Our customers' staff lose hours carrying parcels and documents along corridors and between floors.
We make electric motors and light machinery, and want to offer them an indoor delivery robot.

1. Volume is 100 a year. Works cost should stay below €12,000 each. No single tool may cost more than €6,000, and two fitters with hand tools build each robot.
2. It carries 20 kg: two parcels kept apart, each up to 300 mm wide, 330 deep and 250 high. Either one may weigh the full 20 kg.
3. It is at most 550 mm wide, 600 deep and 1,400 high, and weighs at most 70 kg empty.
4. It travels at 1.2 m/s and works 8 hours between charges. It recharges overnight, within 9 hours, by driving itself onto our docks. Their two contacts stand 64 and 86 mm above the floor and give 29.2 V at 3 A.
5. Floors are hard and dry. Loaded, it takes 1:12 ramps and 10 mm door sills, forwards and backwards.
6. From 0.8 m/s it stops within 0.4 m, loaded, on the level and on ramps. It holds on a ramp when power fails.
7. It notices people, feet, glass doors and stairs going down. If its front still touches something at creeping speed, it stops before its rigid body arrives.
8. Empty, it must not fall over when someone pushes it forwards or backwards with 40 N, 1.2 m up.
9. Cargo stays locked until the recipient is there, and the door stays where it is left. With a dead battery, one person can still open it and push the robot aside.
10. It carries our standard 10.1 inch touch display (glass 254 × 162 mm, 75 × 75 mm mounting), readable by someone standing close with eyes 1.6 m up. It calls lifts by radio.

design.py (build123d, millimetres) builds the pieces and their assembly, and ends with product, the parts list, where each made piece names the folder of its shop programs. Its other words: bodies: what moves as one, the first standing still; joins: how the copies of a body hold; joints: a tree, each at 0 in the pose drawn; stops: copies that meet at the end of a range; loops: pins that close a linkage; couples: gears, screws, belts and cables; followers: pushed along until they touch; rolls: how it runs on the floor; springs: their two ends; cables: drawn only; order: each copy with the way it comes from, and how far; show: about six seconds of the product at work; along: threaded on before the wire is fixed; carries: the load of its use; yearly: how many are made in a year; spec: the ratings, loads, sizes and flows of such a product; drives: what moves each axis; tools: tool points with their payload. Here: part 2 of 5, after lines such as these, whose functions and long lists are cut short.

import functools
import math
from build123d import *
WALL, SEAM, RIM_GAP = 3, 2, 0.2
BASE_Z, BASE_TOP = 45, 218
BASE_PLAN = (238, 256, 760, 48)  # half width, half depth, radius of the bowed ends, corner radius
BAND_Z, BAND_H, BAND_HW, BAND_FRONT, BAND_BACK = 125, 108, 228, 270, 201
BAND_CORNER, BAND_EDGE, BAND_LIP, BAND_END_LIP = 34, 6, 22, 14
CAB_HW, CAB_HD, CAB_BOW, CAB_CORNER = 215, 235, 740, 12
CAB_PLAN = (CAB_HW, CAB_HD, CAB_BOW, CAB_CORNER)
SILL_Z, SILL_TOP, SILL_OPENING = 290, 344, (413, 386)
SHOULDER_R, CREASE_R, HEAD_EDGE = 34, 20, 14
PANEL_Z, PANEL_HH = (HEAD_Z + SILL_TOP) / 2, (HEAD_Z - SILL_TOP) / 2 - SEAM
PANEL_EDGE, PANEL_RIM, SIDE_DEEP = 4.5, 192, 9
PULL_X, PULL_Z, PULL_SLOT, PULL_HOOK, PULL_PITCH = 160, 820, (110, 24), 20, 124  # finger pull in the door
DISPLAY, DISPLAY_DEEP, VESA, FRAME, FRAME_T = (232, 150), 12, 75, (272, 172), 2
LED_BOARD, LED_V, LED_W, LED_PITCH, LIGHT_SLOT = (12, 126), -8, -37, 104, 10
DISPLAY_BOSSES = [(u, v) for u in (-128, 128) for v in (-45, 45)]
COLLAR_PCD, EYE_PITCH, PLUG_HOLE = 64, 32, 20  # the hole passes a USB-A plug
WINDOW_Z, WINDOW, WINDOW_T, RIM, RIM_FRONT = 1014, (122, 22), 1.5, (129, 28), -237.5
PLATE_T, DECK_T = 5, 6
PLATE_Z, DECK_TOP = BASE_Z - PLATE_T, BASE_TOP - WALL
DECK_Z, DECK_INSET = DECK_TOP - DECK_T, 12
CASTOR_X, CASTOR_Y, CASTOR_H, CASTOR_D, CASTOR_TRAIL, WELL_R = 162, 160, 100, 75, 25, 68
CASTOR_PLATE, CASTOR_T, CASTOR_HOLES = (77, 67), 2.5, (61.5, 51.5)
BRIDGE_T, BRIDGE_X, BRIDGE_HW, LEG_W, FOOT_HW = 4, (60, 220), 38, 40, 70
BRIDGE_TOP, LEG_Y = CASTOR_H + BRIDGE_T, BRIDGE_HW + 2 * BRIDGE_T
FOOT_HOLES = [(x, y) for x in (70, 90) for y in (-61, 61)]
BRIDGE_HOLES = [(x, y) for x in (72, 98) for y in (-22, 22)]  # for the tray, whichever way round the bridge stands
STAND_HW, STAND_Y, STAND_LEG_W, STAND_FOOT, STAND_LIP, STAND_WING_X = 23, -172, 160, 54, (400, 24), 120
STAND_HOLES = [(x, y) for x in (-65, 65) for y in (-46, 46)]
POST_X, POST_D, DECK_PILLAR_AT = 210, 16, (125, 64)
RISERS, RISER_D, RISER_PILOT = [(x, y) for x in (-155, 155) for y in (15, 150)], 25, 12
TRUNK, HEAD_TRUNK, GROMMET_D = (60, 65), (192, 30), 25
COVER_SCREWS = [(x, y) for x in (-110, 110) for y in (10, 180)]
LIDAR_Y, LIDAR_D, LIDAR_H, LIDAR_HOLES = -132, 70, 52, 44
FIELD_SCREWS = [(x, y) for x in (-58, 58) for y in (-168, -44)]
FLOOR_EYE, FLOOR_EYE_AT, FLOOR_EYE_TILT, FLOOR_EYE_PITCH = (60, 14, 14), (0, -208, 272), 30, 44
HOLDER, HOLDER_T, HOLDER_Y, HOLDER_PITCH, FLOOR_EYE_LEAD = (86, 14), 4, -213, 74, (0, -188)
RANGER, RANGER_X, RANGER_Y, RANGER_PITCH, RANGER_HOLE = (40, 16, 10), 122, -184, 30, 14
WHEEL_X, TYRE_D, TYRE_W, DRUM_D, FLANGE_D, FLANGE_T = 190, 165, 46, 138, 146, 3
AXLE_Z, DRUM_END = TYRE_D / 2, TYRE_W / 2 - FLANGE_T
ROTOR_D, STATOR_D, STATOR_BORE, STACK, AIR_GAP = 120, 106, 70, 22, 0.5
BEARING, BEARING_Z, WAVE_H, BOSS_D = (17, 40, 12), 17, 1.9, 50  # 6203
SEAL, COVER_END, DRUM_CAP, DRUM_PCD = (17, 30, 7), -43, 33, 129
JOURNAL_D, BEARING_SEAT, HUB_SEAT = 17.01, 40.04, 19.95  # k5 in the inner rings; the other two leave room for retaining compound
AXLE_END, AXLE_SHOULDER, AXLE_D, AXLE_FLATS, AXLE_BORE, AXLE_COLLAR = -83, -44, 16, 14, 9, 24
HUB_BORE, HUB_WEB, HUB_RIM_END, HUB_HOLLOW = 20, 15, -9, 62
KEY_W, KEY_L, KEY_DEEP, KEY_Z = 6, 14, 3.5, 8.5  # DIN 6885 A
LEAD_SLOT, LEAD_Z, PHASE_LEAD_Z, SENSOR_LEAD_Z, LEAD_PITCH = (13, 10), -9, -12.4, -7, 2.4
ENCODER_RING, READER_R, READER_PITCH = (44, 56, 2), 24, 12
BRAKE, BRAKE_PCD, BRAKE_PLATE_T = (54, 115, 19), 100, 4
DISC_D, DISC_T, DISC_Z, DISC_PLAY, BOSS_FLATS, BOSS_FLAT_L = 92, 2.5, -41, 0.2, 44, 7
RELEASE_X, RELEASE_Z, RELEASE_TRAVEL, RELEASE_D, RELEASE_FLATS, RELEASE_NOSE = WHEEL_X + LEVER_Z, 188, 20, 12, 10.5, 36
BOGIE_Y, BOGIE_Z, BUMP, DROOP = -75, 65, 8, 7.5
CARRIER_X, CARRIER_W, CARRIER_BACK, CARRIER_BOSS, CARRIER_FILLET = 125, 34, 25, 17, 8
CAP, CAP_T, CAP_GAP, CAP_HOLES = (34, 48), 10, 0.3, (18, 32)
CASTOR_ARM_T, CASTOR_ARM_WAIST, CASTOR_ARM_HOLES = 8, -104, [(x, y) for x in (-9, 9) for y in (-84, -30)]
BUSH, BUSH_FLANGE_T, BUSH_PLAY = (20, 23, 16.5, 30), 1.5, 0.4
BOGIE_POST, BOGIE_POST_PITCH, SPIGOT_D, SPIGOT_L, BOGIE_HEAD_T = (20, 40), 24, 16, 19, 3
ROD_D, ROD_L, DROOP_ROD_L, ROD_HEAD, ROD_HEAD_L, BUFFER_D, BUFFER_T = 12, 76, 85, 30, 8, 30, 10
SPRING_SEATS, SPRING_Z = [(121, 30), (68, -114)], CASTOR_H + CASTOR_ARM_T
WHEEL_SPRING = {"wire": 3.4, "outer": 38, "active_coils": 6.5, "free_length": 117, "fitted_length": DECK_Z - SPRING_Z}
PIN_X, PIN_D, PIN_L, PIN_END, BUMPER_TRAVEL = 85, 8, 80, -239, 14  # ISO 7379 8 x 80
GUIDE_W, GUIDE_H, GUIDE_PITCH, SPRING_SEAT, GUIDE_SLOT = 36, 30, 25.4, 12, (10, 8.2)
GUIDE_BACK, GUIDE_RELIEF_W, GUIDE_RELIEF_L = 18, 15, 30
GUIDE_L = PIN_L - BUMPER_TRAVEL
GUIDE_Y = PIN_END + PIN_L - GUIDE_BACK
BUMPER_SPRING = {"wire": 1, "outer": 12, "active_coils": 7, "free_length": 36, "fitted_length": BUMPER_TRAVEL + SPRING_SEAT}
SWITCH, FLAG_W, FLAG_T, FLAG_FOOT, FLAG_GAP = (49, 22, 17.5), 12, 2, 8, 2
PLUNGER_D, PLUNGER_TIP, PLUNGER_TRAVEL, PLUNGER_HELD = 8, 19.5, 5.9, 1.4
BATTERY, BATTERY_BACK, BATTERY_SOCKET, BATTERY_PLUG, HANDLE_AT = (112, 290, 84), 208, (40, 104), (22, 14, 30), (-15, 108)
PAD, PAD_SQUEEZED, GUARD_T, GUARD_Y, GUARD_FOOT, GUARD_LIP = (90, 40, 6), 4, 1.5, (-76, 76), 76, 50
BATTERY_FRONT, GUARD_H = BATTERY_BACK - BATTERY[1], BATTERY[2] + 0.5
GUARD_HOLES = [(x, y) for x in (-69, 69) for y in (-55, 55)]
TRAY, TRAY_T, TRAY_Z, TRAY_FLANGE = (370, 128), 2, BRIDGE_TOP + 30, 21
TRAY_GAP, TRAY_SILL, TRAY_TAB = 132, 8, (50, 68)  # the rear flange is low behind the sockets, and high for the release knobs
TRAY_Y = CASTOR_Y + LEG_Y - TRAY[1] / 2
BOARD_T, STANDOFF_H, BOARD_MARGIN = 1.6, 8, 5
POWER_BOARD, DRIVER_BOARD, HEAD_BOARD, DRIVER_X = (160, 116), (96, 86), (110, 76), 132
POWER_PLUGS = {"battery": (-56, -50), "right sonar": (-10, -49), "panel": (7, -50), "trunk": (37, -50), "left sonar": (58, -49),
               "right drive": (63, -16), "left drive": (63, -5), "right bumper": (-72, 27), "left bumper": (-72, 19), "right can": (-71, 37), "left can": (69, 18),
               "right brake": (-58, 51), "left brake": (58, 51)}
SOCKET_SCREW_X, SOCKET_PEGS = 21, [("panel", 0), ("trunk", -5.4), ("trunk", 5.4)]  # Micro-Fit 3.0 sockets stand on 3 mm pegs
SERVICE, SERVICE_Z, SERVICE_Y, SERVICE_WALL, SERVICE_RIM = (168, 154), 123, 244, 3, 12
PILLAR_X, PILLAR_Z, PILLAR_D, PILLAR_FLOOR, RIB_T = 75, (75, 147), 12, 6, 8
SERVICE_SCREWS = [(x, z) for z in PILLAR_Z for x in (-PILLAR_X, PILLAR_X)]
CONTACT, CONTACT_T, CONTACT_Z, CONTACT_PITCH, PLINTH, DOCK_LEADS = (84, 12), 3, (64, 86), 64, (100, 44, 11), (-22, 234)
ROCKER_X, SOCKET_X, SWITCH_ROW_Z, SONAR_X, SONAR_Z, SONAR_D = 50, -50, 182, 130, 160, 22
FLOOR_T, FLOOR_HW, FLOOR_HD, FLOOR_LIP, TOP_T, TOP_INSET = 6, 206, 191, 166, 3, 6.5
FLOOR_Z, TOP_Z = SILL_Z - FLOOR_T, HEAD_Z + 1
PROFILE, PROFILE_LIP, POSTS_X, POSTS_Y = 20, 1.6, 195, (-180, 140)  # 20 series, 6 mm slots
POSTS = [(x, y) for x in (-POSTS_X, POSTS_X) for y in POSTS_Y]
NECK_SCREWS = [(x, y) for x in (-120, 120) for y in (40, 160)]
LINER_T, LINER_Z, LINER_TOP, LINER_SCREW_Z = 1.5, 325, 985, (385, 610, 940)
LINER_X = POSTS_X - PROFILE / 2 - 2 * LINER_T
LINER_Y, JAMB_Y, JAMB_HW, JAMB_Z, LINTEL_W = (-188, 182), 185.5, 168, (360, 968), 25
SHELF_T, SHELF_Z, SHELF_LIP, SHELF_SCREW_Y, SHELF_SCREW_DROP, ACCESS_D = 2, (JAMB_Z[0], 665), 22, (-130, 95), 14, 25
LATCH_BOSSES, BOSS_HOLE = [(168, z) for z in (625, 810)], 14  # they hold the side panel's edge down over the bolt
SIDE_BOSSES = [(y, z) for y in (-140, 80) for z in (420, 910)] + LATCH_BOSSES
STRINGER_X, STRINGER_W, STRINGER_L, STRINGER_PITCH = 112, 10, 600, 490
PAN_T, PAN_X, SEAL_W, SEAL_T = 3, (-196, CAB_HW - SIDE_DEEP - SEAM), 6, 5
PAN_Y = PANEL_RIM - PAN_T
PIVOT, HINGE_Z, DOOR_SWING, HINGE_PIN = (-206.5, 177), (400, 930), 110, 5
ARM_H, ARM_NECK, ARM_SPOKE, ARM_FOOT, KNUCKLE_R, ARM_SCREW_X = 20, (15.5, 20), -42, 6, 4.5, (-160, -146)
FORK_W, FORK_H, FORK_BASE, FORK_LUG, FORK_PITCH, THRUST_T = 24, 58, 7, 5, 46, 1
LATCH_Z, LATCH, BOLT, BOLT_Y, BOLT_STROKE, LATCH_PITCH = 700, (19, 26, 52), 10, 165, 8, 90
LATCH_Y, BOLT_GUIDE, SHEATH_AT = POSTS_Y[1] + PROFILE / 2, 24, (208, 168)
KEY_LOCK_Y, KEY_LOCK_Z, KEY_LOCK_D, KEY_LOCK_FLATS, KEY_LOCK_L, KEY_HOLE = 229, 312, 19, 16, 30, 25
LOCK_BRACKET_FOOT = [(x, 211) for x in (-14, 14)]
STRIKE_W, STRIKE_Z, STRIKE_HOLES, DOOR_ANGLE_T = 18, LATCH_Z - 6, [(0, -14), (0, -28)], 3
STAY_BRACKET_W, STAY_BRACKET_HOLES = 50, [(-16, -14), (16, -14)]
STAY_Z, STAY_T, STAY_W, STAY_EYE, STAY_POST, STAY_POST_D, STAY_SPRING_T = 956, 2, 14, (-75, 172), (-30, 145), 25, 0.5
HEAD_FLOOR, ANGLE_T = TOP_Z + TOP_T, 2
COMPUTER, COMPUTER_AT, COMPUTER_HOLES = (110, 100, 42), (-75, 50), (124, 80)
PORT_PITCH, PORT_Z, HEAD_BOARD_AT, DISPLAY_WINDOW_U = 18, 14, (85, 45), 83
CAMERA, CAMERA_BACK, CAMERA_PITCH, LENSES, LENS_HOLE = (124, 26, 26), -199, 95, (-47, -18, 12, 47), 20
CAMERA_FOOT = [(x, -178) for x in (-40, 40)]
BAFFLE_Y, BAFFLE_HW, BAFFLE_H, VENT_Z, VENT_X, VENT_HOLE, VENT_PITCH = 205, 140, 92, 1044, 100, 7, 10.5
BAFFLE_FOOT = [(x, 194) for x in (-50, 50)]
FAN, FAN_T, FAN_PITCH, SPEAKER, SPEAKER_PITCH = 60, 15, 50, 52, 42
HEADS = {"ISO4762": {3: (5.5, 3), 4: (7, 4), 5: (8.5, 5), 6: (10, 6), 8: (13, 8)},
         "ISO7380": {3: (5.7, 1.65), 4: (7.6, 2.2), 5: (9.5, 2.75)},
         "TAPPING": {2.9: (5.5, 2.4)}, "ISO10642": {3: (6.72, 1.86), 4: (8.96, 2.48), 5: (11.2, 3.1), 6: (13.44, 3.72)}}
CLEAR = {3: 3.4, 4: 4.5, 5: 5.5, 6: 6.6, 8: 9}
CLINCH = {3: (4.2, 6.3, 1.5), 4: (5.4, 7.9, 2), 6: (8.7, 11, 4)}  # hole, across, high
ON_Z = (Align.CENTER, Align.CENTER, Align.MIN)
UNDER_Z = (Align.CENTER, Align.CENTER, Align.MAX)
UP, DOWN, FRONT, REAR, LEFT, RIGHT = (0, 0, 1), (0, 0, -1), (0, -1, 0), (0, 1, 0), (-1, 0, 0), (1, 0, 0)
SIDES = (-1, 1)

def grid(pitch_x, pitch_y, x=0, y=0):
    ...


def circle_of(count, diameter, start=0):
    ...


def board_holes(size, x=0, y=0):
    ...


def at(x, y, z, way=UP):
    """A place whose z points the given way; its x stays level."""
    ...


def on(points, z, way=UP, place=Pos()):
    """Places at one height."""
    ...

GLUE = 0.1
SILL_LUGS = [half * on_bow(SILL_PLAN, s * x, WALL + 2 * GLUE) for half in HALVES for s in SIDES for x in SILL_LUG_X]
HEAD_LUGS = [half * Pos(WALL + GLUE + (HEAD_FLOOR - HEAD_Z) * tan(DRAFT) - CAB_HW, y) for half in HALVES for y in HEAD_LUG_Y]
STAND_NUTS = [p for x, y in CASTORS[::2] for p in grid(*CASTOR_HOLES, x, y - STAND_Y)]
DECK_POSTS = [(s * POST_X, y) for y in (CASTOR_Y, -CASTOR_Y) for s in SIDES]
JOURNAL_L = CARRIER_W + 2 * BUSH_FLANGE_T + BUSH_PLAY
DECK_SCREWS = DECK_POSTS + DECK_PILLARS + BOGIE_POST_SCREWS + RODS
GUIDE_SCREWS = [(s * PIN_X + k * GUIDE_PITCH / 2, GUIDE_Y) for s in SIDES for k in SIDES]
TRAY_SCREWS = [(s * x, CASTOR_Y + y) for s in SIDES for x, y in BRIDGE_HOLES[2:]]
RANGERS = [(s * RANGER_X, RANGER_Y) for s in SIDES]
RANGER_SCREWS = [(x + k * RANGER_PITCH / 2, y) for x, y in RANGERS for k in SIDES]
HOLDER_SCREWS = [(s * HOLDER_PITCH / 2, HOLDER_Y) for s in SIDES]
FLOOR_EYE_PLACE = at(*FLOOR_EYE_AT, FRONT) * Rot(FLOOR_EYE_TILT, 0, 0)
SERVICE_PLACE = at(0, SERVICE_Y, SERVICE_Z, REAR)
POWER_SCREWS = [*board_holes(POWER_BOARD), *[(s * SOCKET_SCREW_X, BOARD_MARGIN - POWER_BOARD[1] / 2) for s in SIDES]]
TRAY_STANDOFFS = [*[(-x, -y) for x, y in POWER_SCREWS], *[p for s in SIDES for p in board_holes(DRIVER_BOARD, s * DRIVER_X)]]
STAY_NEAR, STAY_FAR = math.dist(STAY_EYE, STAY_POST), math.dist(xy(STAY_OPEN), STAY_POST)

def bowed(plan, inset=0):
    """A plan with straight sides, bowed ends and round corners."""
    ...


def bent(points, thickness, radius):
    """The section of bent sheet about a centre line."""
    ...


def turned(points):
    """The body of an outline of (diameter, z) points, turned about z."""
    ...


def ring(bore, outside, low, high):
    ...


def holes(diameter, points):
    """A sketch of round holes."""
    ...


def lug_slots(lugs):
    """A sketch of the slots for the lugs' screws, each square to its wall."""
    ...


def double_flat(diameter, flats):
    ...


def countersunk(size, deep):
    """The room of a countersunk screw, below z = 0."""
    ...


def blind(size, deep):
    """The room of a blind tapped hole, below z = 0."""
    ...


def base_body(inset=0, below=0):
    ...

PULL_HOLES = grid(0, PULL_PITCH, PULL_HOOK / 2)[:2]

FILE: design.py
def make_castor_bridge():
    """A hat with a wing that spans a rear well, from its legs to a deck post; one hole pattern serves both sides."""
    t, top, (inner, outer) = BRIDGE_T, CASTOR_H - BASE_Z, BRIDGE_X
    leg = LEG_Y - t / 2
    with BuildPart() as bridge:
        with BuildSketch(Plane.YZ.offset(inner)):
            add(bent([(-FOOT_HW, t / 2), (-leg, t / 2), (-leg, top + t / 2), (leg, top + t / 2), (leg, t / 2), (FOOT_HW, t / 2)], t, t))
        extrude(amount=LEG_W)
        with BuildSketch(Plane.XY.offset(top)):
            with Locations((inner, 0)):
                RectangleRounded(outer - inner, 2 * BRIDGE_HW, 8, align=(Align.MIN, Align.CENTER))
        extrude(amount=t)
        with BuildSketch():
            add(holes(CLEAR[5], FOOT_HOLES))
            add(holes(CLINCH[6][0], grid(*CASTOR_HOLES, CASTOR_X)))
            add(holes(CLEAR[6], [(POST_X, 0)]))
            add(holes(4, BRIDGE_HOLES))
        extrude(amount=CASTOR_H, mode=Mode.SUBTRACT)
        with BuildSketch(Plane.XZ):
            add(holes(4, [(PILLAR_X, PILLAR_Z[0] - BASE_Z)]))
        extrude(amount=LEG_Y + 1, both=True, mode=Mode.SUBTRACT)
    return bridge.part


def make_bumper_stand():
    """A hat between the front wells that carries the bumper's guides. Its wings, stiffened by a lip, each carry a castor and end under a deck post."""
    t, top, end = BRIDGE_T, BRIDGE_TOP - BASE_Z, BRIDGE_X[1]
    leg, back = STAND_HW + 1.5 * t, BRIDGE_HW - CASTOR_Y - STAND_Y
    wing = [(end, -STAND_HW), (end, back), (STAND_WING_X, back), (STAND_WING_X, STAND_HW)]
    with BuildPart() as stand:
        with BuildSketch(Plane.YZ):
            add(bent([(-STAND_FOOT, t / 2), (-leg, t / 2), (-leg, top - t / 2), (leg, top - t / 2), (leg, t / 2), (STAND_FOOT, t / 2)], t, t))
        extrude(amount=STAND_LIP[0] / 2, both=True)
        with Locations(*[(s * (STAND_LEG_W + end) / 2, 0) for s in SIDES]):  # beside the legs only the lip is left
            Box(end, 2 * STAND_FOOT, top - STAND_LIP[1], align=ON_Z, mode=Mode.SUBTRACT)
            Box(end, STAND_FOOT, top, align=(Align.CENTER, Align.MIN, Align.MIN), mode=Mode.SUBTRACT)
        fillet([e for e in stand.edges().filter_by(Axis.Y) if abs(e.center().Z - top + STAND_LIP[1]) < 1], 8)
        with BuildSketch(Plane.XY.offset(top)) as outline:
            Polygon(*wing, *[(-x, y) for x, y in wing[::-1]], align=None)
            fillet(outline.vertices(), 8)
        extrude(amount=-t)
        with BuildSketch():
            add(holes(CLEAR[5], STAND_HOLES))
            add(holes(CLINCH[6][0], STAND_NUTS))
            add(holes(CLEAR[6], [(x, y - STAND_Y) for x, y in DECK_POSTS[2:]]))
            add(holes(4, [(x, y - STAND_Y) for x, y in GUIDE_SCREWS]))
        extrude(amount=top, mode=Mode.SUBTRACT)
    return stand.part


def make_deck():
    with BuildPart() as deck:
        with BuildSketch():
            add(bowed(BASE_PLAN, DECK_INSET))
            add(holes(CLEAR[8], RISERS), mode=Mode.SUBTRACT)
            add(holes(GROMMET_D, [TRUNK]), mode=Mode.SUBTRACT)
            add(holes(PLUG_HOLE, [(0, LIDAR_Y)]), mode=Mode.SUBTRACT)
            add(holes(4, COVER_SCREWS), mode=Mode.SUBTRACT)
            add(holes(3, FIELD_SCREWS), mode=Mode.SUBTRACT)
        extrude(amount=DECK_T)
        with Locations(*[(x, y, DECK_T) for x, y in DECK_SCREWS]):
            add(countersunk(6, DECK_T), mode=Mode.SUBTRACT)
    return deck.part


def pillar(outline, threads, deep):
    """A turned pillar, tapped at its foot and at its top."""
    low, high = min(z for _, z in outline), max(z for _, z in outline)
    with BuildPart() as part:
        add(turned([(0, low), *outline, (0, high)]))
        for size, place in zip(threads, (at(0, 0, low, DOWN), at(0, 0, high))):
            if size:
                with Locations(place):
                    add(blind(size, deep), mode=Mode.SUBTRACT)
    return part.part


def post_outline(long):
    return [(POST_D - 1, 0), (POST_D, 0.5), (POST_D, long - 0.5), (POST_D - 1, long)]


def rod_outline(long):
    return [(ROD_D - 2, -long), (ROD_D, 1 - long), (ROD_D, (ROD_D - ROD_HEAD) / 2 - ROD_HEAD_L), (ROD_HEAD, -ROD_HEAD_L), (ROD_HEAD, -0.5), (ROD_HEAD - 1, 0)]


TAP_DEEP = 20
POST_L, RISER_L, DECK_H = DECK_Z - BRIDGE_TOP, FLOOR_Z - DECK_TOP, DECK_Z - BASE_Z
RISER_OUTLINE = [(RISER_D - 1, 0), (RISER_D, 0.5), (RISER_D, RISER_L - 0.5), (RISER_D - 1, RISER_L), (RISER_PILOT, RISER_L),
                 (RISER_PILOT, RISER_L + 4.5), (RISER_PILOT - 1, RISER_L + 5)]
BOGIE_PIN_OUTLINE = [(SPIGOT_D - 1.02, -SPIGOT_L), (SPIGOT_D - 0.02, 0.5 - SPIGOT_L), (SPIGOT_D - 0.02, 0), (BUSH[0] - 0.65, 0), (BUSH[0] - 0.05, 0.3), (BUSH[0] - 0.05, JOURNAL_L),
                     (BUSH[3], JOURNAL_L), (BUSH[3], JOURNAL_L + BOGIE_HEAD_T - 0.5), (BUSH[3] - 1, JOURNAL_L + BOGIE_HEAD_T)]
SADDLE_Z, CARRIER_TOP, BOGIE_AT = CAP_GAP - AXLE_FLATS / 2, CASTOR_H - AXLE_Z, (BOGIE_Y, BOGIE_Z - AXLE_Z)
CASTOR_ARM_SEATS = [(x - CARRIER_X, y) for x, y in SPRING_SEATS]


def make_deck_post():
    return pillar(post_outline(POST_L), (6, 6), TAP_DEEP)


def make_deck_pillar():
    return pillar(post_outline(DECK_H), (6, 6), TAP_DEEP)


def make_riser():
    return pillar(RISER_OUTLINE, (8, 8), TAP_DEEP)


def make_guide_rod():
    """It hangs from the deck inside a rear spring, and meets the rocker's buffer when the wheel has risen."""
    return pillar(rod_outline(ROD_L), (0, 6), TAP_DEEP)


def make_droop_rod():
    """It hangs from the deck inside a front spring, and meets the rocker's buffer when the wheel has fallen."""
    return pillar(rod_outline(DROOP_ROD_L), (0, 6), TAP_DEEP)


def make_pivot_pin():
    """Its shoulder is drawn against the post, and its head keeps the rocker on."""
    return pillar(BOGIE_PIN_OUTLINE, (8, 0), TAP_DEEP + 4)


def make_pivot_post():
    """It stands between bottom plate and deck, and holds the rocker's pin in a reamed hole."""
    with BuildPart() as post:
        Box(*BOGIE_POST, DECK_H, align=ON_Z)
        with Locations(at(BOGIE_POST[0] / 2, 0, BOGIE_Z - BASE_Z, RIGHT)):
            CounterSinkHole(SPIGOT_D / 2, SPIGOT_D / 2 + 0.3, counter_sink_angle=90)
        with Locations(*on(circle_of(2, BOGIE_POST_PITCH, 90), 0, DOWN), *on(circle_of(2, BOGIE_POST_PITCH, 90), DECK_H)):
            add(blind(6, TAP_DEEP - 4), mode=Mode.SUBTRACT)
    return post.part


def carrier_outline():
    """The carrier seen from the side, about the axle: a beam with a round boss at the pivot."""
    y, z = BOGIE_AT
    front, neck = y - CARRIER_BOSS, y + CARRIER_BOSS
    with BuildSketch() as outline:
        with BuildLine():
            Polyline((neck, z), (neck, SADDLE_Z), (CARRIER_BACK, SADDLE_Z), (CARRIER_BACK, CARRIER_TOP), (front, CARRIER_TOP), (front, z))
            ThreePointArc((front, z), (y, z - CARRIER_BOSS), (neck, z))
        make_face()
        fillet(outline.vertices().sort_by_distance((neck, SADDLE_Z))[0], CARRIER_FILLET)
    return outline.sketch


def make_wheel_carrier():
    """The rocker's body. The axle's flats lie in a saddle that opens downward, so that the wheel can be changed from below."""
    with BuildPart() as carrier:
        with BuildSketch(Plane.YZ):
            add(carrier_outline())
        extrude(amount=CARRIER_W / 2, both=True)
        with Locations(*[at(s * CARRIER_W / 2, *BOGIE_AT, (s, 0, 0)) for s in SIDES]):
            CounterSinkHole(BUSH[1] / 2, BUSH[1] / 2 + 0.5, counter_sink_angle=90)
        with Locations((0, 0, AXLE_FLATS / 2)):
            Box(CARRIER_W, AXLE_D + 0.1, AXLE_FLATS, align=UNDER_Z, mode=Mode.SUBTRACT)
        with Locations(*on(grid(*CAP_HOLES), SADDLE_Z, DOWN), *on(CASTOR_ARM_HOLES, CARRIER_TOP)):
            add(blind(6, TAP_DEEP - 2), mode=Mode.SUBTRACT)
    return carrier.part


def make_castor_arm():
    """It lies on the carrier and seats both springs; its nose turns inward between the pivot post and the front castor. Turned over, it serves the other side."""
    w, seat = CARRIER_W / 2, WHEEL_SPRING["outer"] / 2
    (rear_x, rear_y), (front_x, front_y) = CASTOR_ARM_SEATS
    with BuildPart() as arm:
        with BuildSketch() as outline:
            Polygon((rear_x - seat, rear_y + seat), (rear_x - seat, rear_y - seat / 2), (-w, rear_y - seat), (-w, CASTOR_ARM_WAIST), (front_x, CASTOR_ARM_WAIST),
                    (front_x, front_y - seat), (rear_x - seat, front_y - seat), (w, BOGIE_Y - CARRIER_BOSS), (w, rear_y + seat), align=None)
            with Locations((front_x, front_y)):
                Circle(seat)
            fillet([corner for corner in outline.vertices() if corner.X > front_x + 1], CASTOR_ARM_T / 2)
            add(holes(CLEAR[6], CASTOR_ARM_HOLES), mode=Mode.SUBTRACT)
            add(holes(5, CASTOR_ARM_SEATS), mode=Mode.SUBTRACT)
        extrude(amount=CASTOR_ARM_T)
    return arm.part


def make_axle_cap():
    with BuildPart() as cap:
        with BuildSketch():
            RectangleRounded(*CAP, 4)
            add(holes(CLEAR[6], grid(*CAP_HOLES)), mode=Mode.SUBTRACT)
        extrude(amount=CAP_T)
    return cap.part


def make_travel_buffer():
    """Stretched over a screw's head and bonded to the castor arm, where it also centres the spring."""
    return ring(HEADS["ISO4762"][5][0] - 0.3, BUFFER_D, 0, BUFFER_T)


def coil(spring):
    return ring(spring["outer"] - 2 * spring["wire"], spring["outer"], 0, spring["fitted_length"])


def make_wheel_spring():
    return coil(WHEEL_SPRING)


# Hub wheel

BEARING_END = BEARING_Z + BEARING[2]
AXLE_OUTLINE = [(AXLE_D - 1, AXLE_END), (AXLE_D, AXLE_END + 0.5), (AXLE_D, AXLE_SHOULDER), (JOURNAL_D, AXLE_SHOULDER + 1.5), (JOURNAL_D, -BEARING_Z),
                (AXLE_COLLAR - 2, -BEARING_Z), (AXLE_COLLAR, 1 - BEARING_Z), (AXLE_COLLAR, 0), (HUB_SEAT, 0), (HUB_SEAT, BEARING_Z - 0.5),
                (HUB_SEAT - 1, BEARING_Z), (JOURNAL_D, BEARING_Z), (JOURNAL_D, BEARING_END - 0.5), (JOURNAL_D - 1, BEARING_END)]

AXLE_BORE_END = LEAD_Z + LEAD_SLOT[0] / 2 - 1
DRUM_OUTSIDE = [(DRUM_D - 2, -DRUM_END), (DRUM_D, 1 - DRUM_END), (DRUM_D, DRUM_END), (FLANGE_D, DRUM_END), (FLANGE_D, TYRE_W / 2 - 0.5), (FLANGE_D - 1, TYRE_W / 2),
                (BOSS_D + 8, TYRE_W / 2), (BOSS_D, TYRE_W / 2 + 4), (BOSS_D, DRUM_CAP - 2), (BOSS_D - 4, DRUM_CAP)]
DRUM_INSIDE = [(ROTOR_D + 1, -DRUM_END), (ROTOR_D + 0.05, 0.5 - DRUM_END), (ROTOR_D + 0.05, STACK / 2), (ROTOR_D - 6, STACK / 2), (ROTOR_D - 6, BEARING_Z),
               (BEARING_SEAT + 1, BEARING_Z), (BEARING_SEAT, BEARING_Z + 0.5), (BEARING_SEAT, BEARING_END + WAVE_H)]
COVER_OUTSIDE = [(BOSS_D - 4, COVER_END), (BOSS_D, COVER_END + 2), (BOSS_D, -TYRE_W / 2 - 1), (BOSS_D + 2, -TYRE_W / 2), (FLANGE_D - 1, -TYRE_W / 2),
                 (FLANGE_D, 0.5 - TYRE_W / 2), (FLANGE_D, -DRUM_END), (ROTOR_D, -DRUM_END), (ROTOR_D, -BEARING_Z - 0.5), (ROTOR_D - 1, -BEARING_Z),
                 (ENCODER_RING[0] - 0.05, -BEARING_Z), (ENCODER_RING[0] - 0.05, 1.5 - BEARING_Z)]
COVER_INSIDE = [(BEARING_SEAT + 1, 1.5 - BEARING_Z), (BEARING_SEAT, 1 - BEARING_Z), (BEARING_SEAT, -BEARING_END), (SEAL[1] + 1, -BEARING_END),
                (SEAL[1], -BEARING_END - 0.5), (SEAL[1], COVER_END)]
HUB_OUTSIDE = [(STATOR_BORE - 1.05, HUB_RIM_END), (STATOR_BORE - 0.05, HUB_RIM_END + 0.5), (STATOR_BORE - 0.05, STACK / 2), (STATOR_BORE + 4, STACK / 2), (STATOR_BORE + 4, HUB_WEB)]
HUB_INSIDE = [(HUB_HOLLOW, HUB_RIM_END), (HUB_HOLLOW, 0), (HUB_BORE + 1, 0), (HUB_BORE, 0.5), (HUB_BORE, HUB_WEB)]
READER_SCREWS = [(s * READER_PITCH / 2, READER_R) for s in SIDES]
KEYWAY_TOP = HUB_BORE / 2 + KEY_W - KEY_DEEP + 0.3
JACKING_HOLES, BRAKE_HOLES, BRAKE_PLATE_Z = circle_of(3, DRUM_PCD, 30), circle_of(3, BRAKE_PCD), AXLE_SHOULDER - BRAKE_PLATE_T


def make_axle():
    with BuildPart() as axle:
        add(turned([(AXLE_BORE + 1, AXLE_END), *AXLE_OUTLINE, (0, BEARING_END), (0, AXLE_BORE_END + 2.7), (AXLE_BORE, AXLE_BORE_END), (AXLE_BORE, AXLE_END + 0.5)]))
        with Locations(*[(s * (AXLE_FLATS + AXLE_D) / 2, 0, AXLE_END) for s in SIDES]):
            Box(AXLE_D, AXLE_D, AXLE_SHOULDER - AXLE_END, align=ON_Z, mode=Mode.SUBTRACT)
        with BuildSketch(Plane.YZ.offset(KEY_DEEP - HUB_BORE / 2)):
            with Locations((0, KEY_Z)):
                SlotOverall(KEY_L, KEY_W, rotation=90)
        extrude(amount=-KEY_W, mode=Mode.SUBTRACT)
        with BuildSketch(Plane.YZ):  # the leads leave the bore here
            with Locations((0, LEAD_Z)):
                SlotOverall(*LEAD_SLOT, rotation=90)
        extrude(amount=AXLE_COLLAR, mode=Mode.SUBTRACT)
    return axle.part


def make_stator_hub():
    with BuildPart() as hub:
        add(turned([*HUB_OUTSIDE, *HUB_INSIDE[::-1]]))
        Box(KEYWAY_TOP, KEY_W, 3 * HUB_WEB, align=(Align.MAX, Align.CENTER, Align.CENTER), mode=Mode.SUBTRACT)
        with Locations(*[(x, y, HUB_WEB) for x, y in READER_SCREWS]):
            add(countersunk(3, HUB_WEB), mode=Mode.SUBTRACT)
    return hub.part


def make_wheel_drum():
    with BuildPart() as drum:
        add(turned([*DRUM_OUTSIDE, (0, DRUM_CAP), (0, BEARING_END + WAVE_H), *DRUM_INSIDE[::-1]]))
        with Locations(*[at(x, y, -DRUM_END, DOWN) for x, y in circle_of(6, DRUM_PCD)]):
            add(blind(4, 12), mode=Mode.SUBTRACT)
    return drum.part


def make_wheel_cover():
    """Two flats on its boss drive the brake disc. Screws in the three tapped holes jack the wheel open."""
    with BuildPart() as cover:
        add(turned([*COVER_OUTSIDE, *COVER_INSIDE]))
        with Locations(*circle_of(6, DRUM_PCD)):
            Cylinder(CLEAR[4] / 2, 2 * TYRE_W, mode=Mode.SUBTRACT)
        with Locations(*JACKING_HOLES):
            Cylinder(2, 2 * TYRE_W, mode=Mode.SUBTRACT)
        with Locations(*[(s * (BOSS_FLATS + BOSS_D) / 2, 0, COVER_END) for s in SIDES]):
            Box(BOSS_D, BOSS_D, BOSS_FLAT_L, align=ON_Z, mode=Mode.SUBTRACT)
    return cover.part


def make_brake_plate():
    """Carries the brake and leads its torque into the axle's flats; it lies between the axle's shoulder and the carrier."""
    with BuildPart() as plate:
        with BuildSketch():
            Circle(BRAKE[1] / 2)
            add(double_flat(AXLE_D + 0.2, AXLE_FLATS + 0.2), mode=Mode.SUBTRACT)
        extrude(amount=BRAKE_PLATE_T)
        with Locations(*on(BRAKE_HOLES, 0, DOWN)):
            add(countersunk(4, BRAKE_PLATE_T), mode=Mode.SUBTRACT)
    return plate.part


def make_tyre():
    with BuildPart() as tyre:
        with BuildSketch(Plane.XZ) as section:
            with Locations((FLANGE_D / 2 + 0.3, 0)):
                Rectangle((TYRE_D - FLANGE_D) / 2 - 0.3, TYRE_W, align=(Align.MIN, Align.CENTER))
            fillet(section.vertices().group_by(Axis.X)[-1], 7)
            with Locations((DRUM_D / 2 + 0.05, 0)):
                Rectangle(6, 2 * DRUM_END, align=(Align.MIN, Align.CENTER))
        revolve(axis=Axis.Z)
    return tyre.part


# Bumper, battery and electrics of the base


def make_bumper_block():
    """Bonded inside the band; its origin is the face on which the shoulder screw clamps the flag, between two cheeks."""
    deep, bow = BAND_FRONT + PIN_END - FLAG_T, BASE_PLAN[2]
    with BuildPart() as block:
        with Locations((-PIN_X, 0, bow - deep)):
            Cylinder(bow - WALL - GLUE, 60, rotation=(90, 0, 0))
            Cylinder(bow - WALL - 4, 60, rotation=(90, 0, 0), mode=Mode.SUBTRACT)
        Box(44, 60, 2 * deep, align=UNDER_Z, mode=Mode.INTERSECT)
        Cone(15, 9, deep - 7, align=UNDER_Z)
        with Locations((-PIN_X, 0, bow - deep)):
            Cylinder(bow - WALL - GLUE, 60, rotation=(90, 0, 0), mode=Mode.INTERSECT)
        with BuildSketch():
            Circle(9)
            Rectangle(FLAG_W + 0.5, 20, mode=Mode.SUBTRACT)
        extrude(amount=FLAG_T - 0.5)
        Cylinder(3.5, 14, align=UNDER_Z, mode=Mode.SUBTRACT)
    return block.part


def make_switch_flag():
    """It reaches over the switch and hooks behind its plunger; its origin is the seat of the shoulder screw."""
    t, low = FLAG_T, BRIDGE_TOP + GUIDE_H + FLAG_GAP - BAND_Z
    top, hook = low + SWITCH[2] + t / 2, GUIDE_Y + PLUNGER_TIP - PLUNGER_HELD - PIN_END + t / 2
    with BuildPart() as flag:
        with BuildSketch(Plane.YZ):
            add(bent([(-t / 2, -FLAG_FOOT), (-t / 2, top), (hook, top), (hook, low)], t, t))
        extrude(amount=FLAG_W / 2, both=True)
        with BuildSketch(Plane.XZ):
            Circle(3.1)
        extrude(amount=t, mode=Mode.SUBTRACT)
    return flag.part


def make_bumper_guide():
    """An acetal block that is the shoulder screw's bearing, the spring's seat and both stops; its origin lies between its screws.
    It is long, so that a knock high or low on the band doesn't cock the pin. Its slot, wider at the back, lets a knock at one end skew the band."""
    with BuildPart() as guide:
        with BuildSketch():
            with Locations((0, GUIDE_BACK)):
                RectangleRounded(GUIDE_W, GUIDE_L, 3, align=(Align.CENTER, Align.MAX))
            add(holes(CLEAR[4], circle_of(2, GUIDE_PITCH)), mode=Mode.SUBTRACT)
        extrude(amount=GUIDE_H)
        front = Plane(at(0, GUIDE_BACK - GUIDE_L, BAND_Z - BRIDGE_TOP, FRONT))
        with BuildSketch(front):
            SlotOverall(*GUIDE_SLOT)
        extrude(amount=-GUIDE_L, mode=Mode.SUBTRACT)
        with BuildSketch(front.offset(-GUIDE_L)):
            SlotOverall(GUIDE_RELIEF_W, GUIDE_SLOT[1])
        extrude(amount=GUIDE_RELIEF_L, mode=Mode.SUBTRACT)
        with BuildSketch(front):
            Circle(BUMPER_SPRING["outer"] / 2 + 0.5)
        extrude(amount=-SPRING_SEAT, mode=Mode.SUBTRACT)
    return guide.part


def make_bumper_spring():
    return coil(BUMPER_SPRING)


def make_battery_guard():
    """A tunnel into which the battery slides from the rear, until the pad on its lip stops it."""
    t, (front, back) = GUARD_T, GUARD_Y
    x, lip, top = BATTERY[0] / 2 + 1 + t / 2, BATTERY_FRONT - PAD_SQUEEZED - t / 2, GUARD_H + t / 2
    with BuildPart() as guard:
        with BuildSketch(Plane.XZ.offset(-back)):
            add(bent([(-GUARD_FOOT, t / 2), (-x, t / 2), (-x, top), (x, top), (x, t / 2), (GUARD_FOOT, t / 2)], t, t))
        extrude(amount=back - front)
        with BuildSketch(Plane.YZ):
            add(bent([(lip, top - GUARD_LIP), (lip, top), (0, top)], t, t))
        extrude(amount=PAD[0] / 2 + 2, both=True)
        extrude(holes(CLEAR[4], GUARD_HOLES), amount=t, mode=Mode.SUBTRACT)
    return guard.part


def make_electronics_tray():
    t, y = TRAY_T, (TRAY[1] - TRAY_T) / 2
    with BuildPart() as tray:
        with BuildSketch(Plane.YZ):
            add(bent([(-y, TRAY_FLANGE), (-y, t / 2), (y, t / 2), (y, TRAY_TAB[1])], t, t))
        extrude(amount=TRAY[0] / 2, both=True)
        with BuildSketch():
            add(holes(CLEAR[4], [(x, screw - TRAY_Y) for x, screw in TRAY_SCREWS]))
            add(holes(4.2, TRAY_STANDOFFS))
        extrude(amount=t, mode=Mode.SUBTRACT)
        with BuildSketch(Plane.XZ):
            for wide, low in ((TRAY[0] - 2 * TRAY_TAB[0], TRAY_FLANGE), (TRAY_GAP, TRAY_SILL)):
                with Locations((0, low)):
                    RectangleRounded(wide, TRAY_TAB[1], 3, align=(Align.CENTER, Align.MIN))
            add(holes(CLINCH[4][0], [(x, z - TRAY_Z) for x, z in SERVICE_SCREWS[2:]]))
            with Locations(*[(s * RELEASE_X, RELEASE_Z - TRAY_Z) for s in SIDES]):
                add(double_flat(RELEASE_D + 0.2, RELEASE_FLATS + 0.2))
        extrude(amount=-TRAY[1], mode=Mode.SUBTRACT)
    return tray.part


def bare_board(size, screws):
    with BuildPart() as board:
        with BuildSketch():
            RectangleRounded(*size, 2)
            add(holes(3.2, screws), mode=Mode.SUBTRACT)
        extrude(amount=BOARD_T)
    return board.part


def make_power_board():
    with BuildPart() as board:
        add(bare_board(POWER_BOARD, POWER_SCREWS))
        with Locations(*[Pos(*POWER_PLUGS[name]) * Pos(x, -3.7) for name, x in SOCKET_PEGS]):
            Hole(1.5)
    return board.part


def make_driver_board():
    return bare_board(DRIVER_BOARD, board_holes(DRIVER_BOARD))


def make_head_board():
    return bare_board(HEAD_BOARD, board_holes(HEAD_BOARD))


def make_led_board():
    return bare_board(LED_BOARD, circle_of(2, LED_PITCH, 90))


CONTACT_SCREWS = [(s * CONTACT_PITCH / 2, z) for z in CONTACT_Z for s in SIDES]


def make_service_panel():
    """The door to battery and fuses. Its rib keeps the battery in and takes the docking force to the bridges; switch and socket lie sunk behind its rim."""
    (wide, high), t, reach, rib = SERVICE, SERVICE_WALL, SERVICE_Y - CASTOR_Y - LEG_Y, PILLAR_Z[0] - SERVICE_Z
    with BuildPart() as panel:
        with BuildSketch():
            RectangleRounded(wide, high, BAND_EDGE - 1)
            RectangleRounded(wide - 2 * t, high - 2 * t, BAND_EDGE - 1 - t, mode=Mode.SUBTRACT)
        extrude(amount=SERVICE_RIM, both=True)
        add(SERVICE_PLACE.inverse() * Pos(0, 0, BASE_Z) * base_body(), mode=Mode.INTERSECT)
        with BuildSketch():
            RectangleRounded(wide - t, high - t, BAND_EDGE - 1)
        extrude(amount=-t)
        with BuildSketch():
            with Locations((0, rib)):
                RectangleRounded(*PLINTH[:2], 8)
        extrude(amount=PLINTH[2])
        with BuildSketch(Plane.XY.offset(-t)):
            with Locations((0, rib)):
                RectangleRounded(PLINTH[0] - 2 * t, PLINTH[1] - 2 * t, 8 - t)
                Rectangle(PLINTH[0], RIB_T, mode=Mode.SUBTRACT)
        extrude(amount=PLINTH[2], mode=Mode.SUBTRACT)
        with Locations((0, rib, 0)):
            Box(2 * PILLAR_X, RIB_T, SERVICE_Y - BATTERY_BACK, align=UNDER_Z)
        with Locations((-DOCK_LEADS[0], rib, DOCK_LEADS[1] - SERVICE_Y)):
            Cylinder(5, RIB_T, rotation=(90, 0, 0), mode=Mode.SUBTRACT)
        with Locations(*[(x, z - SERVICE_Z) for x, z in SERVICE_SCREWS]):
            Cylinder(PILLAR_D / 2, reach, align=UNDER_Z)
            CounterBoreHole(CLEAR[4] / 2, 4, reach - PILLAR_FLOOR)
        with BuildSketch():
            add(holes(CLEAR[3], [(x, z - SERVICE_Z) for x, z in CONTACT_SCREWS]))
            add(holes(20.2, [(-ROCKER_X, SWITCH_ROW_Z - SERVICE_Z)]))
            add(holes(16.2, [(-SOCKET_X, SWITCH_ROW_Z - SERVICE_Z)]))
        extrude(amount=PLINTH[2], both=True, mode=Mode.SUBTRACT)
    return panel.part


def make_dock_contact():
    with BuildPart() as contact:
        with BuildSketch():
            SlotOverall(*CONTACT)
        extrude(amount=CONTACT_T)
        with Locations(*[(x, y, CONTACT_T) for x, y in circle_of(2, CONTACT_PITCH)]):
            add(countersunk(3, CONTACT_T), mode=Mode.SUBTRACT)
    return contact.part


# Cabinet frame and liner
# Cut edges that a hand can reach are deburred, and are drawn sharp


def make_cabinet_floor():
    with BuildPart() as floor:
        with BuildSketch() as outline:
            add(bowed(CAB_PLAN, 2))
            Rectangle(2 * FLOOR_LIP, 3 * CAB_HD, mode=Mode.INTERSECT)
            Rectangle(2 * FLOOR_HW, 2 * FLOOR_HD)
            fillet(outline.vertices(), 4)
            add(holes(RISER_PILOT + 0.8, RISERS), mode=Mode.SUBTRACT)
            add(holes(GROMMET_D, [TRUNK, FLOOR_EYE_LEAD]), mode=Mode.SUBTRACT)
            add(lug_slots(SILL_LUGS), mode=Mode.SUBTRACT)
            add(holes(RANGER_HOLE, RANGERS), mode=Mode.SUBTRACT)
            add(holes(CLEAR[3], RANGER_SCREWS), mode=Mode.SUBTRACT)
            add(holes(3, LOCK_BRACKET_FOOT), mode=Mode.SUBTRACT)
            add(holes(4, NECK_SCREWS + HOLDER_SCREWS), mode=Mode.SUBTRACT)
        extrude(amount=FLOOR_T)
        with Locations(*[at(x, y, 0, DOWN) for x, y in POSTS]):
            add(countersunk(5, FLOOR_T), mode=Mode.SUBTRACT)
    return floor.part


def make_camera_holder():
    """Hangs under the cabinet's floor and tilts the floor camera down, above the lidar's plane. Its origin is the camera's back."""
    underside = Plane(FLOOR_EYE_PLACE.inverse() * Pos(0, HOLDER_Y, FLOOR_Z))
    with BuildPart() as holder:
        with BuildSketch():
            with Locations((0, -FLOOR_EYE[1] / 2)):
                RectangleRounded(FLOOR_EYE[0], 3 * FLOOR_EYE[1], 2, align=(Align.CENTER, Align.MIN))
            add(holes(CLEAR[3], circle_of(2, FLOOR_EYE_PITCH)), mode=Mode.SUBTRACT)
            SlotOverall(15, 8, mode=Mode.SUBTRACT)
        extrude(amount=-HOLDER_T)
        split(bisect_by=underside, keep=Keep.BOTTOM)
        with BuildSketch(underside):
            RectangleRounded(*HOLDER, 3)
            add(holes(CLEAR[4], circle_of(2, HOLDER_PITCH)), mode=Mode.SUBTRACT)
        extrude(amount=-HOLDER_T)
    return holder.part


PROFILE_SLOT = [(10, -3.1), (10 - PROFILE_LIP, -3.1), (10 - PROFILE_LIP, -5.8), (7, -5.8), (4, -2.8), (4, 2.8), (7, 5.8), (10 - PROFILE_LIP, 5.8), (10 - PROFILE_LIP, 3.1), (10, 3.1)]


def profile_section():
    with BuildSketch() as section:
        RectangleRounded(PROFILE, PROFILE, 1.5)
        with PolarLocations(0, 4):
            Polygon(*PROFILE_SLOT[::-1], align=None, mode=Mode.SUBTRACT)
        Circle(2.1, mode=Mode.SUBTRACT)
    return section.sketch


def make_cabinet_post():
    with BuildPart() as post:
        extrude(profile_section(), amount=TOP_Z - SILL_Z)
        with Locations(at(0, 0, 0, DOWN), at(0, 0, TOP_Z - SILL_Z)):
            add(blind(5, 15), mode=Mode.SUBTRACT)
        with BuildSketch(Plane.YZ):  # the liner's screws come through from outside
            add(holes(CLEAR[4], [(0, z - SILL_Z) for z in LINER_SCREW_Z]))
        extrude(amount=PROFILE, both=True, mode=Mode.SUBTRACT)
    return post.part


BRACKET_SCREWS = [*grid(*COMPUTER_HOLES, *COMPUTER_AT), *CAMERA_FOOT, *BAFFLE_FOOT]


def make_head_plate():
    with BuildPart() as plate:
        with BuildSketch():
            add(bowed((CAB_HW, CAB_HD, CAB_BOW, HEAD_EDGE), TOP_INSET))
            add(holes(CLEAR[5], POSTS), mode=Mode.SUBTRACT)
            add(holes(CLEAR[8], [STAY_POST]), mode=Mode.SUBTRACT)
            add(holes(GROMMET_D, [HEAD_TRUNK]), mode=Mode.SUBTRACT)
            add(lug_slots(HEAD_LUGS), mode=Mode.SUBTRACT)
            add(holes(3, BRACKET_SCREWS), mode=Mode.SUBTRACT)
            add(holes(4.2, board_holes(HEAD_BOARD, *HEAD_BOARD_AT)), mode=Mode.SUBTRACT)
        extrude(amount=TOP_T)
    return plate.part


LINER_SCREWS = [(y, z) for y in POSTS_Y for z in LINER_SCREW_Z]
SHELF_SCREWS = [(y, z - SHELF_SCREW_DROP) for z in SHELF_Z for y in SHELF_SCREW_Y]
STRINGER_SCREWS = grid(2 * STRINGER_X, STRINGER_PITCH, 0, PANEL_Z)


def make_liner_side():
    with BuildPart() as side:
        with BuildSketch():
            with Locations((LINER_Y[0], 0)):
                RectangleRounded(LINER_Y[1] - LINER_Y[0], LINER_TOP - LINER_Z, 3, align=(Align.MIN, Align.MIN))
            add(holes(CLEAR[4], [(y, z - LINER_Z) for y, z in SHELF_SCREWS + SIDE_BOSSES]), mode=Mode.SUBTRACT)
            add(holes(CLINCH[4][0], [(y, z - LINER_Z) for y, z in LINER_SCREWS]), mode=Mode.SUBTRACT)
        extrude(amount=LINER_T)
    return side.part


def liner_end(screw_y, top):
    """A shallow channel whose outer face lies at y = 0; its flanges go between liner sides and posts."""
    t, x = LINER_T, LINER_X + 1.5 * LINER_T
    with BuildPart() as end:
        with BuildSketch():
            add(bent([(-x, screw_y + 12), (-x, t / 2), (x, t / 2), (x, screw_y + 12)], t, t))
        extrude(amount=top - LINER_Z)
        with BuildSketch(Plane.YZ):
            add(holes(CLEAR[4], [(screw_y, z - LINER_Z) for z in LINER_SCREW_Z]))
        extrude(amount=CAB_HW, both=True, mode=Mode.SUBTRACT)
    return end.part


def make_liner_front():
    with BuildPart() as front:
        add(liner_end(PANEL_RIM + POSTS_Y[0], LINER_TOP))
        with BuildSketch(Plane.XZ):
            add(holes(CLEAR[4], [(x, z - LINER_Z) for x, z in STRINGER_SCREWS]))
        extrude(amount=-LINER_T, mode=Mode.SUBTRACT)
    return front.part


def make_door_jamb():
    """A flange stiffens the lintel, on which the seal presses; it lies level with the liner's top, clear of the head plate."""
    t, high = LINER_T, LINER_TOP - LINER_T - LINER_Z
    with BuildPart() as jamb:
        add(liner_end(JAMB_Y - POSTS_Y[1], LINER_TOP - 3 * t))
        with BuildSketch(Plane.YZ):
            add(bent([(t / 2, high - LINTEL_W), (t / 2, high + t / 2), (LINTEL_W, high + t / 2)], t, t))
        extrude(amount=LINER_X - 2 * t, both=True)
        with BuildSketch(Plane.XZ):
            with Locations((0, JAMB_Z[0] - LINER_Z)):
                RectangleRounded(2 * JAMB_HW, JAMB_Z[1] - JAMB_Z[0], 10, align=(Align.CENTER, Align.MIN))
        extrude(amount=-LINER_T, mode=Mode.SUBTRACT)
        with BuildSketch(Plane.YZ):
            add(holes(BOSS_HOLE, [(JAMB_Y - y, z - LINER_Z) for y, z in LATCH_BOSSES]))
        extrude(amount=CAB_HW, both=True, mode=Mode.SUBTRACT)
    return jamb.part


def make_shelf():
    t, middle = SHELF_T, sum(LINER_Y) / 2
    x, y = LINER_X - t / 2, (LINER_Y[1] - LINER_Y[0] - t) / 2
    with BuildPart() as shelf:
        with BuildSketch(Plane.XZ):
            add(bent([(-x, -SHELF_LIP), (-x, -t / 2), (x, -t / 2), (x, -SHELF_LIP)], t, t))
        extrude(amount=y - 2.5 * t, both=True)
        with BuildSketch(Plane.YZ):
            add(bent([(-y, -SHELF_LIP), (-y, -t / 2), (y, -t / 2), (y, -SHELF_LIP)], t, t))
        extrude(amount=x - 2.5 * t, both=True)
        with BuildSketch(Plane.YZ):
            add(holes(CLINCH[4][0], [(screw - middle, -SHELF_SCREW_DROP) for screw in SHELF_SCREW_Y]))
        extrude(amount=CAB_HW, both=True, mode=Mode.SUBTRACT)
        with BuildSketch():  # a driver reaches the risers' screws through these
            add(holes(ACCESS_D, [(x, riser - middle) for x, riser in RISERS]))
        extrude(amount=-t, mode=Mode.SUBTRACT)
    return shelf.part


# Cargo door

ARM_SCREWS = [(x, z) for z in HINGE_Z for x in ARM_SCREW_X]
PULL_SCREWS = [(PULL_X - x, PULL_Z + z) for x, z in PULL_HOLES]
ANGLE_FEET = [(POSTS_X + x, STRIKE_Z + z) for x, z in STRIKE_HOLES] + [(STAY_EYE[0] + x, STAY_Z + z) for x, z in STAY_BRACKET_HOLES]
FORK_GAP = ARM_H + THRUST_T + 0.4
FORK_GRIP = FORK_GAP + 2 * FORK_LUG


def make_door_pan():
    with BuildPart() as pan:
        with BuildSketch():
            with Locations((PAN_X[0], 0)):
                RectangleRounded(PAN_X[1] - PAN_X[0], 2 * PANEL_HH - 2, 4, align=(Align.MIN, Align.CENTER))
            with Locations(*[(PAN_X[0], z - PANEL_Z) for z in HINGE_Z]):
                RectangleRounded(20, ARM_H + 2, 2, mode=Mode.SUBTRACT)
            add(holes(CLEAR[4], [(x, z - PANEL_Z) for x, z in ARM_SCREWS + PULL_SCREWS + STRINGER_SCREWS]), mode=Mode.SUBTRACT)
            add(holes(CLINCH[4][0], [(x, z - PANEL_Z) for x, z in ANGLE_FEET]), mode=Mode.SUBTRACT)
        extrude(amount=PAN_T)
    return pan.part


def make_door_seal():
    """Soft polyether foam against dust and rattle, which the shut door squeezes by 30%; it loads the bolt with about 22 N."""
    with BuildPart() as seal:
        with BuildSketch():
            RectangleRounded(2 * (JAMB_HW + 1 + SEAL_W), JAMB_Z[1] - JAMB_Z[0] + 2 + 2 * SEAL_W, 11 + SEAL_W)
            RectangleRounded(2 * (JAMB_HW + 1), JAMB_Z[1] - JAMB_Z[0] + 2, 11, mode=Mode.SUBTRACT)
        extrude(amount=SEAL_T)
    return seal.part


def arm_outline():
    """A gooseneck about the pivot, which swings round the side panel's edge."""
    inner, outer = ARM_NECK
    foot_y, foot_end = PANEL_RIM - PIVOT[1], ARM_SCREW_X[1] + 8 - PIVOT[0]
    with BuildSketch() as outline:
        with BuildLine():
            neck = CenterArc((0, 0), (inner + outer) / 2, ARM_SPOKE, 65 - ARM_SPOKE, mode=Mode.PRIVATE)
        SlotArc(neck, outer - inner)
        SlotCenterPoint(neck @ 0 / 2, neck @ 0, outer - inner)
        Circle(KNUCKLE_R)
        with Locations(((neck @ 1).X, foot_y)):
            RectangleRounded(foot_end - (neck @ 1).X, ARM_FOOT, 1, align=(Align.MIN, Align.MIN))
        offset(amount=2.2)
        offset(amount=-2.2)
    return outline.sketch


def make_hinge_arm():
    with BuildPart() as arm:
        extrude(arm_outline(), amount=ARM_H / 2, both=True)
        Cylinder(HINGE_PIN / 2, ARM_H, mode=Mode.SUBTRACT)
        with Locations(*[at(x - PIVOT[0], PANEL_RIM - PIVOT[1], 0, FRONT) for x in ARM_SCREW_X]):
            add(blind(4, ARM_FOOT), mode=Mode.SUBTRACT)
    return arm.part


FORK_PIN = (PIVOT[0] + POSTS_X, PIVOT[1] - LATCH_Y)

def make_hinge_fork():
    """Its origin is the middle of the post's face; z points away from the post."""
    left, high = FORK_PIN[0] - KNUCKLE_R, FORK_PIN[1] + KNUCKLE_R
    with BuildPart() as fork:
        with BuildSketch():
            with Locations((-left, 0)):
                Rectangle(FORK_W, FORK_H, align=(Align.MAX, Align.CENTER))
            add(holes(CLEAR[4], circle_of(2, FORK_PITCH, 90)), mode=Mode.SUBTRACT)
        extrude(amount=FORK_BASE)
        with Locations(*[(-left, s * (FORK_GAP + FORK_LUG) / 2) for s in SIDES]):
            Box(FORK_W, FORK_LUG, high, align=(Align.MAX, Align.CENTER, Align.MIN))
        with Locations((-FORK_PIN[0], 0, FORK_PIN[1])):
            Cylinder(HINGE_PIN / 2, FORK_H, rotation=(90, 0, 0), mode=Mode.SUBTRACT)
    return fork.part


def pin_outline(head, head_high, grip):
    """A headed pin that hangs from z = 0, with the groove of a DIN 6799 4 clip."""
    d, groove = HINGE_PIN - 0.05, -grip - 0.2
    return [(d - 0.8, groove - 2.75), (d, groove - 2.35), (d, groove - 0.75), (4, groove - 0.75), (4, groove), (d, groove), (d, 0), (head, 0), (head, head_high - 0.4), (head - 0.8, head_high)]


HINGE_PIN_OUTLINE = pin_outline(8, 2, FORK_GRIP)
STAY_PLAY = 0.4
STAY_PIN_GRIP = STAY_T + DOOR_ANGLE_T + STAY_PLAY
STAY_PIN_OUTLINE = pin_outline(8, 2, STAY_PIN_GRIP)
STAY_GRIP, STAY_POST_Z = STAY_T + 2 * THRUST_T + STAY_SPRING_T, STAY_Z + STAY_T + THRUST_T
STAY_POST_OUTLINE = pin_outline(STAY_POST_D, TOP_Z - STAY_POST_Z, STAY_GRIP)


def make_hinge_pin():
    return pillar(HINGE_PIN_OUTLINE, (0, 0), 0)


def make_stay_pin():
    return pillar(STAY_PIN_OUTLINE, (0, 0), 0)


def make_stay_post():
    return pillar(STAY_POST_OUTLINE, (0, 8), TAP_DEEP)


def door_angle(width, reach, feet):
    """An angle on the door pan: its foot hangs down from z = 0 at y = 0, and its tongue points into the cabinet."""
    t = DOOR_ANGLE_T
    with BuildPart() as angle:
        with BuildSketch(Plane.YZ):
            add(bent([(-reach, -t / 2), (-t / 2, -t / 2), (-t / 2, feet[-1][1] - 10)], t, t))
        extrude(amount=width / 2, both=True)
        with BuildSketch(Plane.XZ):
            add(holes(CLEAR[4], feet))
        extrude(amount=t, mode=Mode.SUBTRACT)
    return angle.part


def make_door_strike():
    with BuildPart() as strike:
        add(door_angle(STRIKE_W, PAN_Y - BOLT_Y + BOLT / 2 + 4, STRIKE_HOLES))
        with BuildSketch():
            with Locations((0, BOLT_Y - BOLT / 2 - 0.1 - PAN_Y)):
                Rectangle(BOLT + 2, BOLT + 2, align=(Align.CENTER, Align.MIN))
        extrude(amount=-DOOR_ANGLE_T, mode=Mode.SUBTRACT)
    return strike.part


def make_stay_bracket():
    with BuildPart() as bracket:
        add(door_angle(STAY_BRACKET_W, PAN_Y - STAY_EYE[1] + 7, STAY_BRACKET_HOLES))
        extrude(holes(HINGE_PIN + 0.3, [(0, STAY_EYE[1] - PAN_Y)]), amount=-DOOR_ANGLE_T, mode=Mode.SUBTRACT)
    return bracket.part


def make_door_stay():
    """The far end of its slot stops the door; sprung nylon washers on the post hold the door wherever it is left."""
    with BuildPart() as stay:
        with BuildSketch():
            SlotCenterPoint((STAY_FAR / 2, 0), (STAY_FAR, 0), STAY_W)
            Circle(HINGE_PIN / 2 + 0.15, mode=Mode.SUBTRACT)
            SlotCenterPoint(((STAY_NEAR + STAY_FAR) / 2 - 2, 0), (STAY_FAR - 0.2, 0), HINGE_PIN + 0.5, mode=Mode.SUBTRACT)
        extrude(amount=STAY_T)
    return stay.part


# Brackets


def head_angle(half_width, high, foot, feet):
    """An upright at y = 0 whose foot points to +y."""
    t = ANGLE_T
    with BuildPart() as angle:
        with BuildSketch(Plane.YZ):
            add(bent([(t / 2, high), (t / 2, t / 2), (foot, t / 2)], t, t))
        extrude(amount=half_width, both=True)
        extrude(holes(CLEAR[3], feet), amount=t, mode=Mode.SUBTRACT)
    return angle.part


def make_lock_bracket():
    """Takes the key's torque to the cabinet's floor, by the double-D hole of a 19 mm cam lock."""
    z = KEY_LOCK_Z - SILL_Z
    with BuildPart() as bracket:
        add(head_angle(20, z + 15, 25, [(x, KEY_LOCK_Y - y) for x, y in LOCK_BRACKET_FOOT]))
        with BuildSketch(Plane.XZ):
            with Locations((0, z)):
                add(double_flat(KEY_LOCK_D + 0.2, KEY_LOCK_FLATS + 0.2))
        extrude(amount=-ANGLE_T, mode=Mode.SUBTRACT)
    return bracket.part


def make_camera_bracket():
    with BuildPart() as bracket:
        add(head_angle(56, WINDOW_Z - HEAD_FLOOR + 10, 30, [(x, y - CAMERA_BACK) for x, y in CAMERA_FOOT]))
        with BuildSketch(Plane.XZ):
            with Locations((0, WINDOW_Z - HEAD_FLOOR)):
                add(holes(CLEAR[4], circle_of(2, CAMERA_PITCH)))
                SlotOverall(22, 12)
        extrude(amount=-ANGLE_T, mode=Mode.SUBTRACT)
    return bracket.part


def make_vent_baffle():
    """Holds the fan and the loudspeaker behind the head's vents."""
    z = VENT_Z - HEAD_FLOOR
    with BuildPart() as baffle:
        add(head_angle(BAFFLE_HW, BAFFLE_H, 28, [(x, BAFFLE_Y - y) for x, y in BAFFLE_FOOT]))
        with BuildSketch(Plane.XZ):
            add(holes(FAN - 3, [(VENT_X, z)]))
            add(holes(SPEAKER - 4, [(-VENT_X, z)]))
            add(holes(CLINCH[4][0], grid(FAN_PITCH, FAN_PITCH, VENT_X, z)))
            add(holes(CLINCH[3][0], grid(SPEAKER_PITCH, SPEAKER_PITCH, -VENT_X, z)))
        extrude(amount=-ANGLE_T, mode=Mode.SUBTRACT)
    return baffle.part


def make_display_bracket():
    with BuildPart() as bracket:
        with BuildSketch():
            RectangleRounded(2 * DISPLAY_BOSSES[-1][0] + 16, 2 * DISPLAY_BOSSES[-1][1] + 16, 6)
            with GridLocations(2 * DISPLAY_WINDOW_U, 0, 2, 1):
                RectangleRounded(64, 70, 8, mode=Mode.SUBTRACT)
            RectangleRounded(54, 54, 8, mode=Mode.SUBTRACT)
            add(holes(CLEAR[4], DISPLAY_BOSSES + grid(VESA, VESA)), mode=Mode.SUBTRACT)  # VESA 75
        extrude(amount=-ANGLE_T)
    return bracket.part


# Bought parts


@functools.cache
def make_screw(standard, size, length):
    across, high = HEADS[standard][size]
    tip = [(0, -length), (0.8 * size, -length), (size, 0.1 * size - length)]
    head = {"ISO4762": [(size, 0), (across, 0), (across, 0.9 * high), (0.9 * across, high), (0, high)],
            "ISO7380": [(size, 0), (across, 0), (across, 0.15 * high), (0.8 * across, 0.65 * high), (0.55 * across, high), (0, high)],
            "TAPPING": [(size, 0), (across, 0), (across, 0.5 * high), (0.7 * across, high), (0, high)],
            "ISO10642": [(size, -high), (across, 0), (0, 0)]}[standard]
    with BuildPart() as screw:
        add(turned(tip + head))
        with BuildSketch(Plane.XY.offset(head[-1][1])):
            RegularPolygon((0.4 if standard == "ISO4762" else 0.31) * size, 6, major_radius=False)
        extrude(amount=-0.55 * high, mode=Mode.SUBTRACT)
    return screw.part


def make_hexagon(bore, flats, high, stud=0):
    """A nut, or a stand-off with a stud below it."""
    with BuildPart() as part:
        with BuildSketch():
            RegularPolygon(flats / 2, 6, major_radius=False)
        extrude(amount=high)
        with Locations((0, 0, high)):
            Cylinder(bore / 2, high - stud, align=UNDER_Z, mode=Mode.SUBTRACT)
        if stud:
            Cylinder(bore / 2, stud, align=UNDER_Z)
    return part.part


def make_clinch_nut(size):
    hole, across, high = CLINCH[size]
    return turned([(size, -0.9), (hole, -0.9), (hole, 0), (across, 0), (across, high), (size, high)])


def make_flanged_screw(length):
    with BuildPart() as screw:
        add(make_screw("ISO7380", 4, length))
        add(ring(4, 9.4, 0, 0.8))
    return screw.part


def make_slot_nut():
    """A sprung ball in its tail holds it where it is put."""
    with BuildPart() as nut:
        with BuildSketch(Plane.YZ.offset(-4)):
            Polygon((-2.9, 1.3), (-2.9, 0), (-5, 0), (-5, -2.1), (-4, -3.1), (4, -3.1), (5, -2.1), (5, 0), (2.9, 0), (2.9, 1.3), align=None)
        extrude(amount=12)
        Hole(2)
        with Locations((5.5, 0, -2.8)):
            Sphere(1.5)
    return nut.part
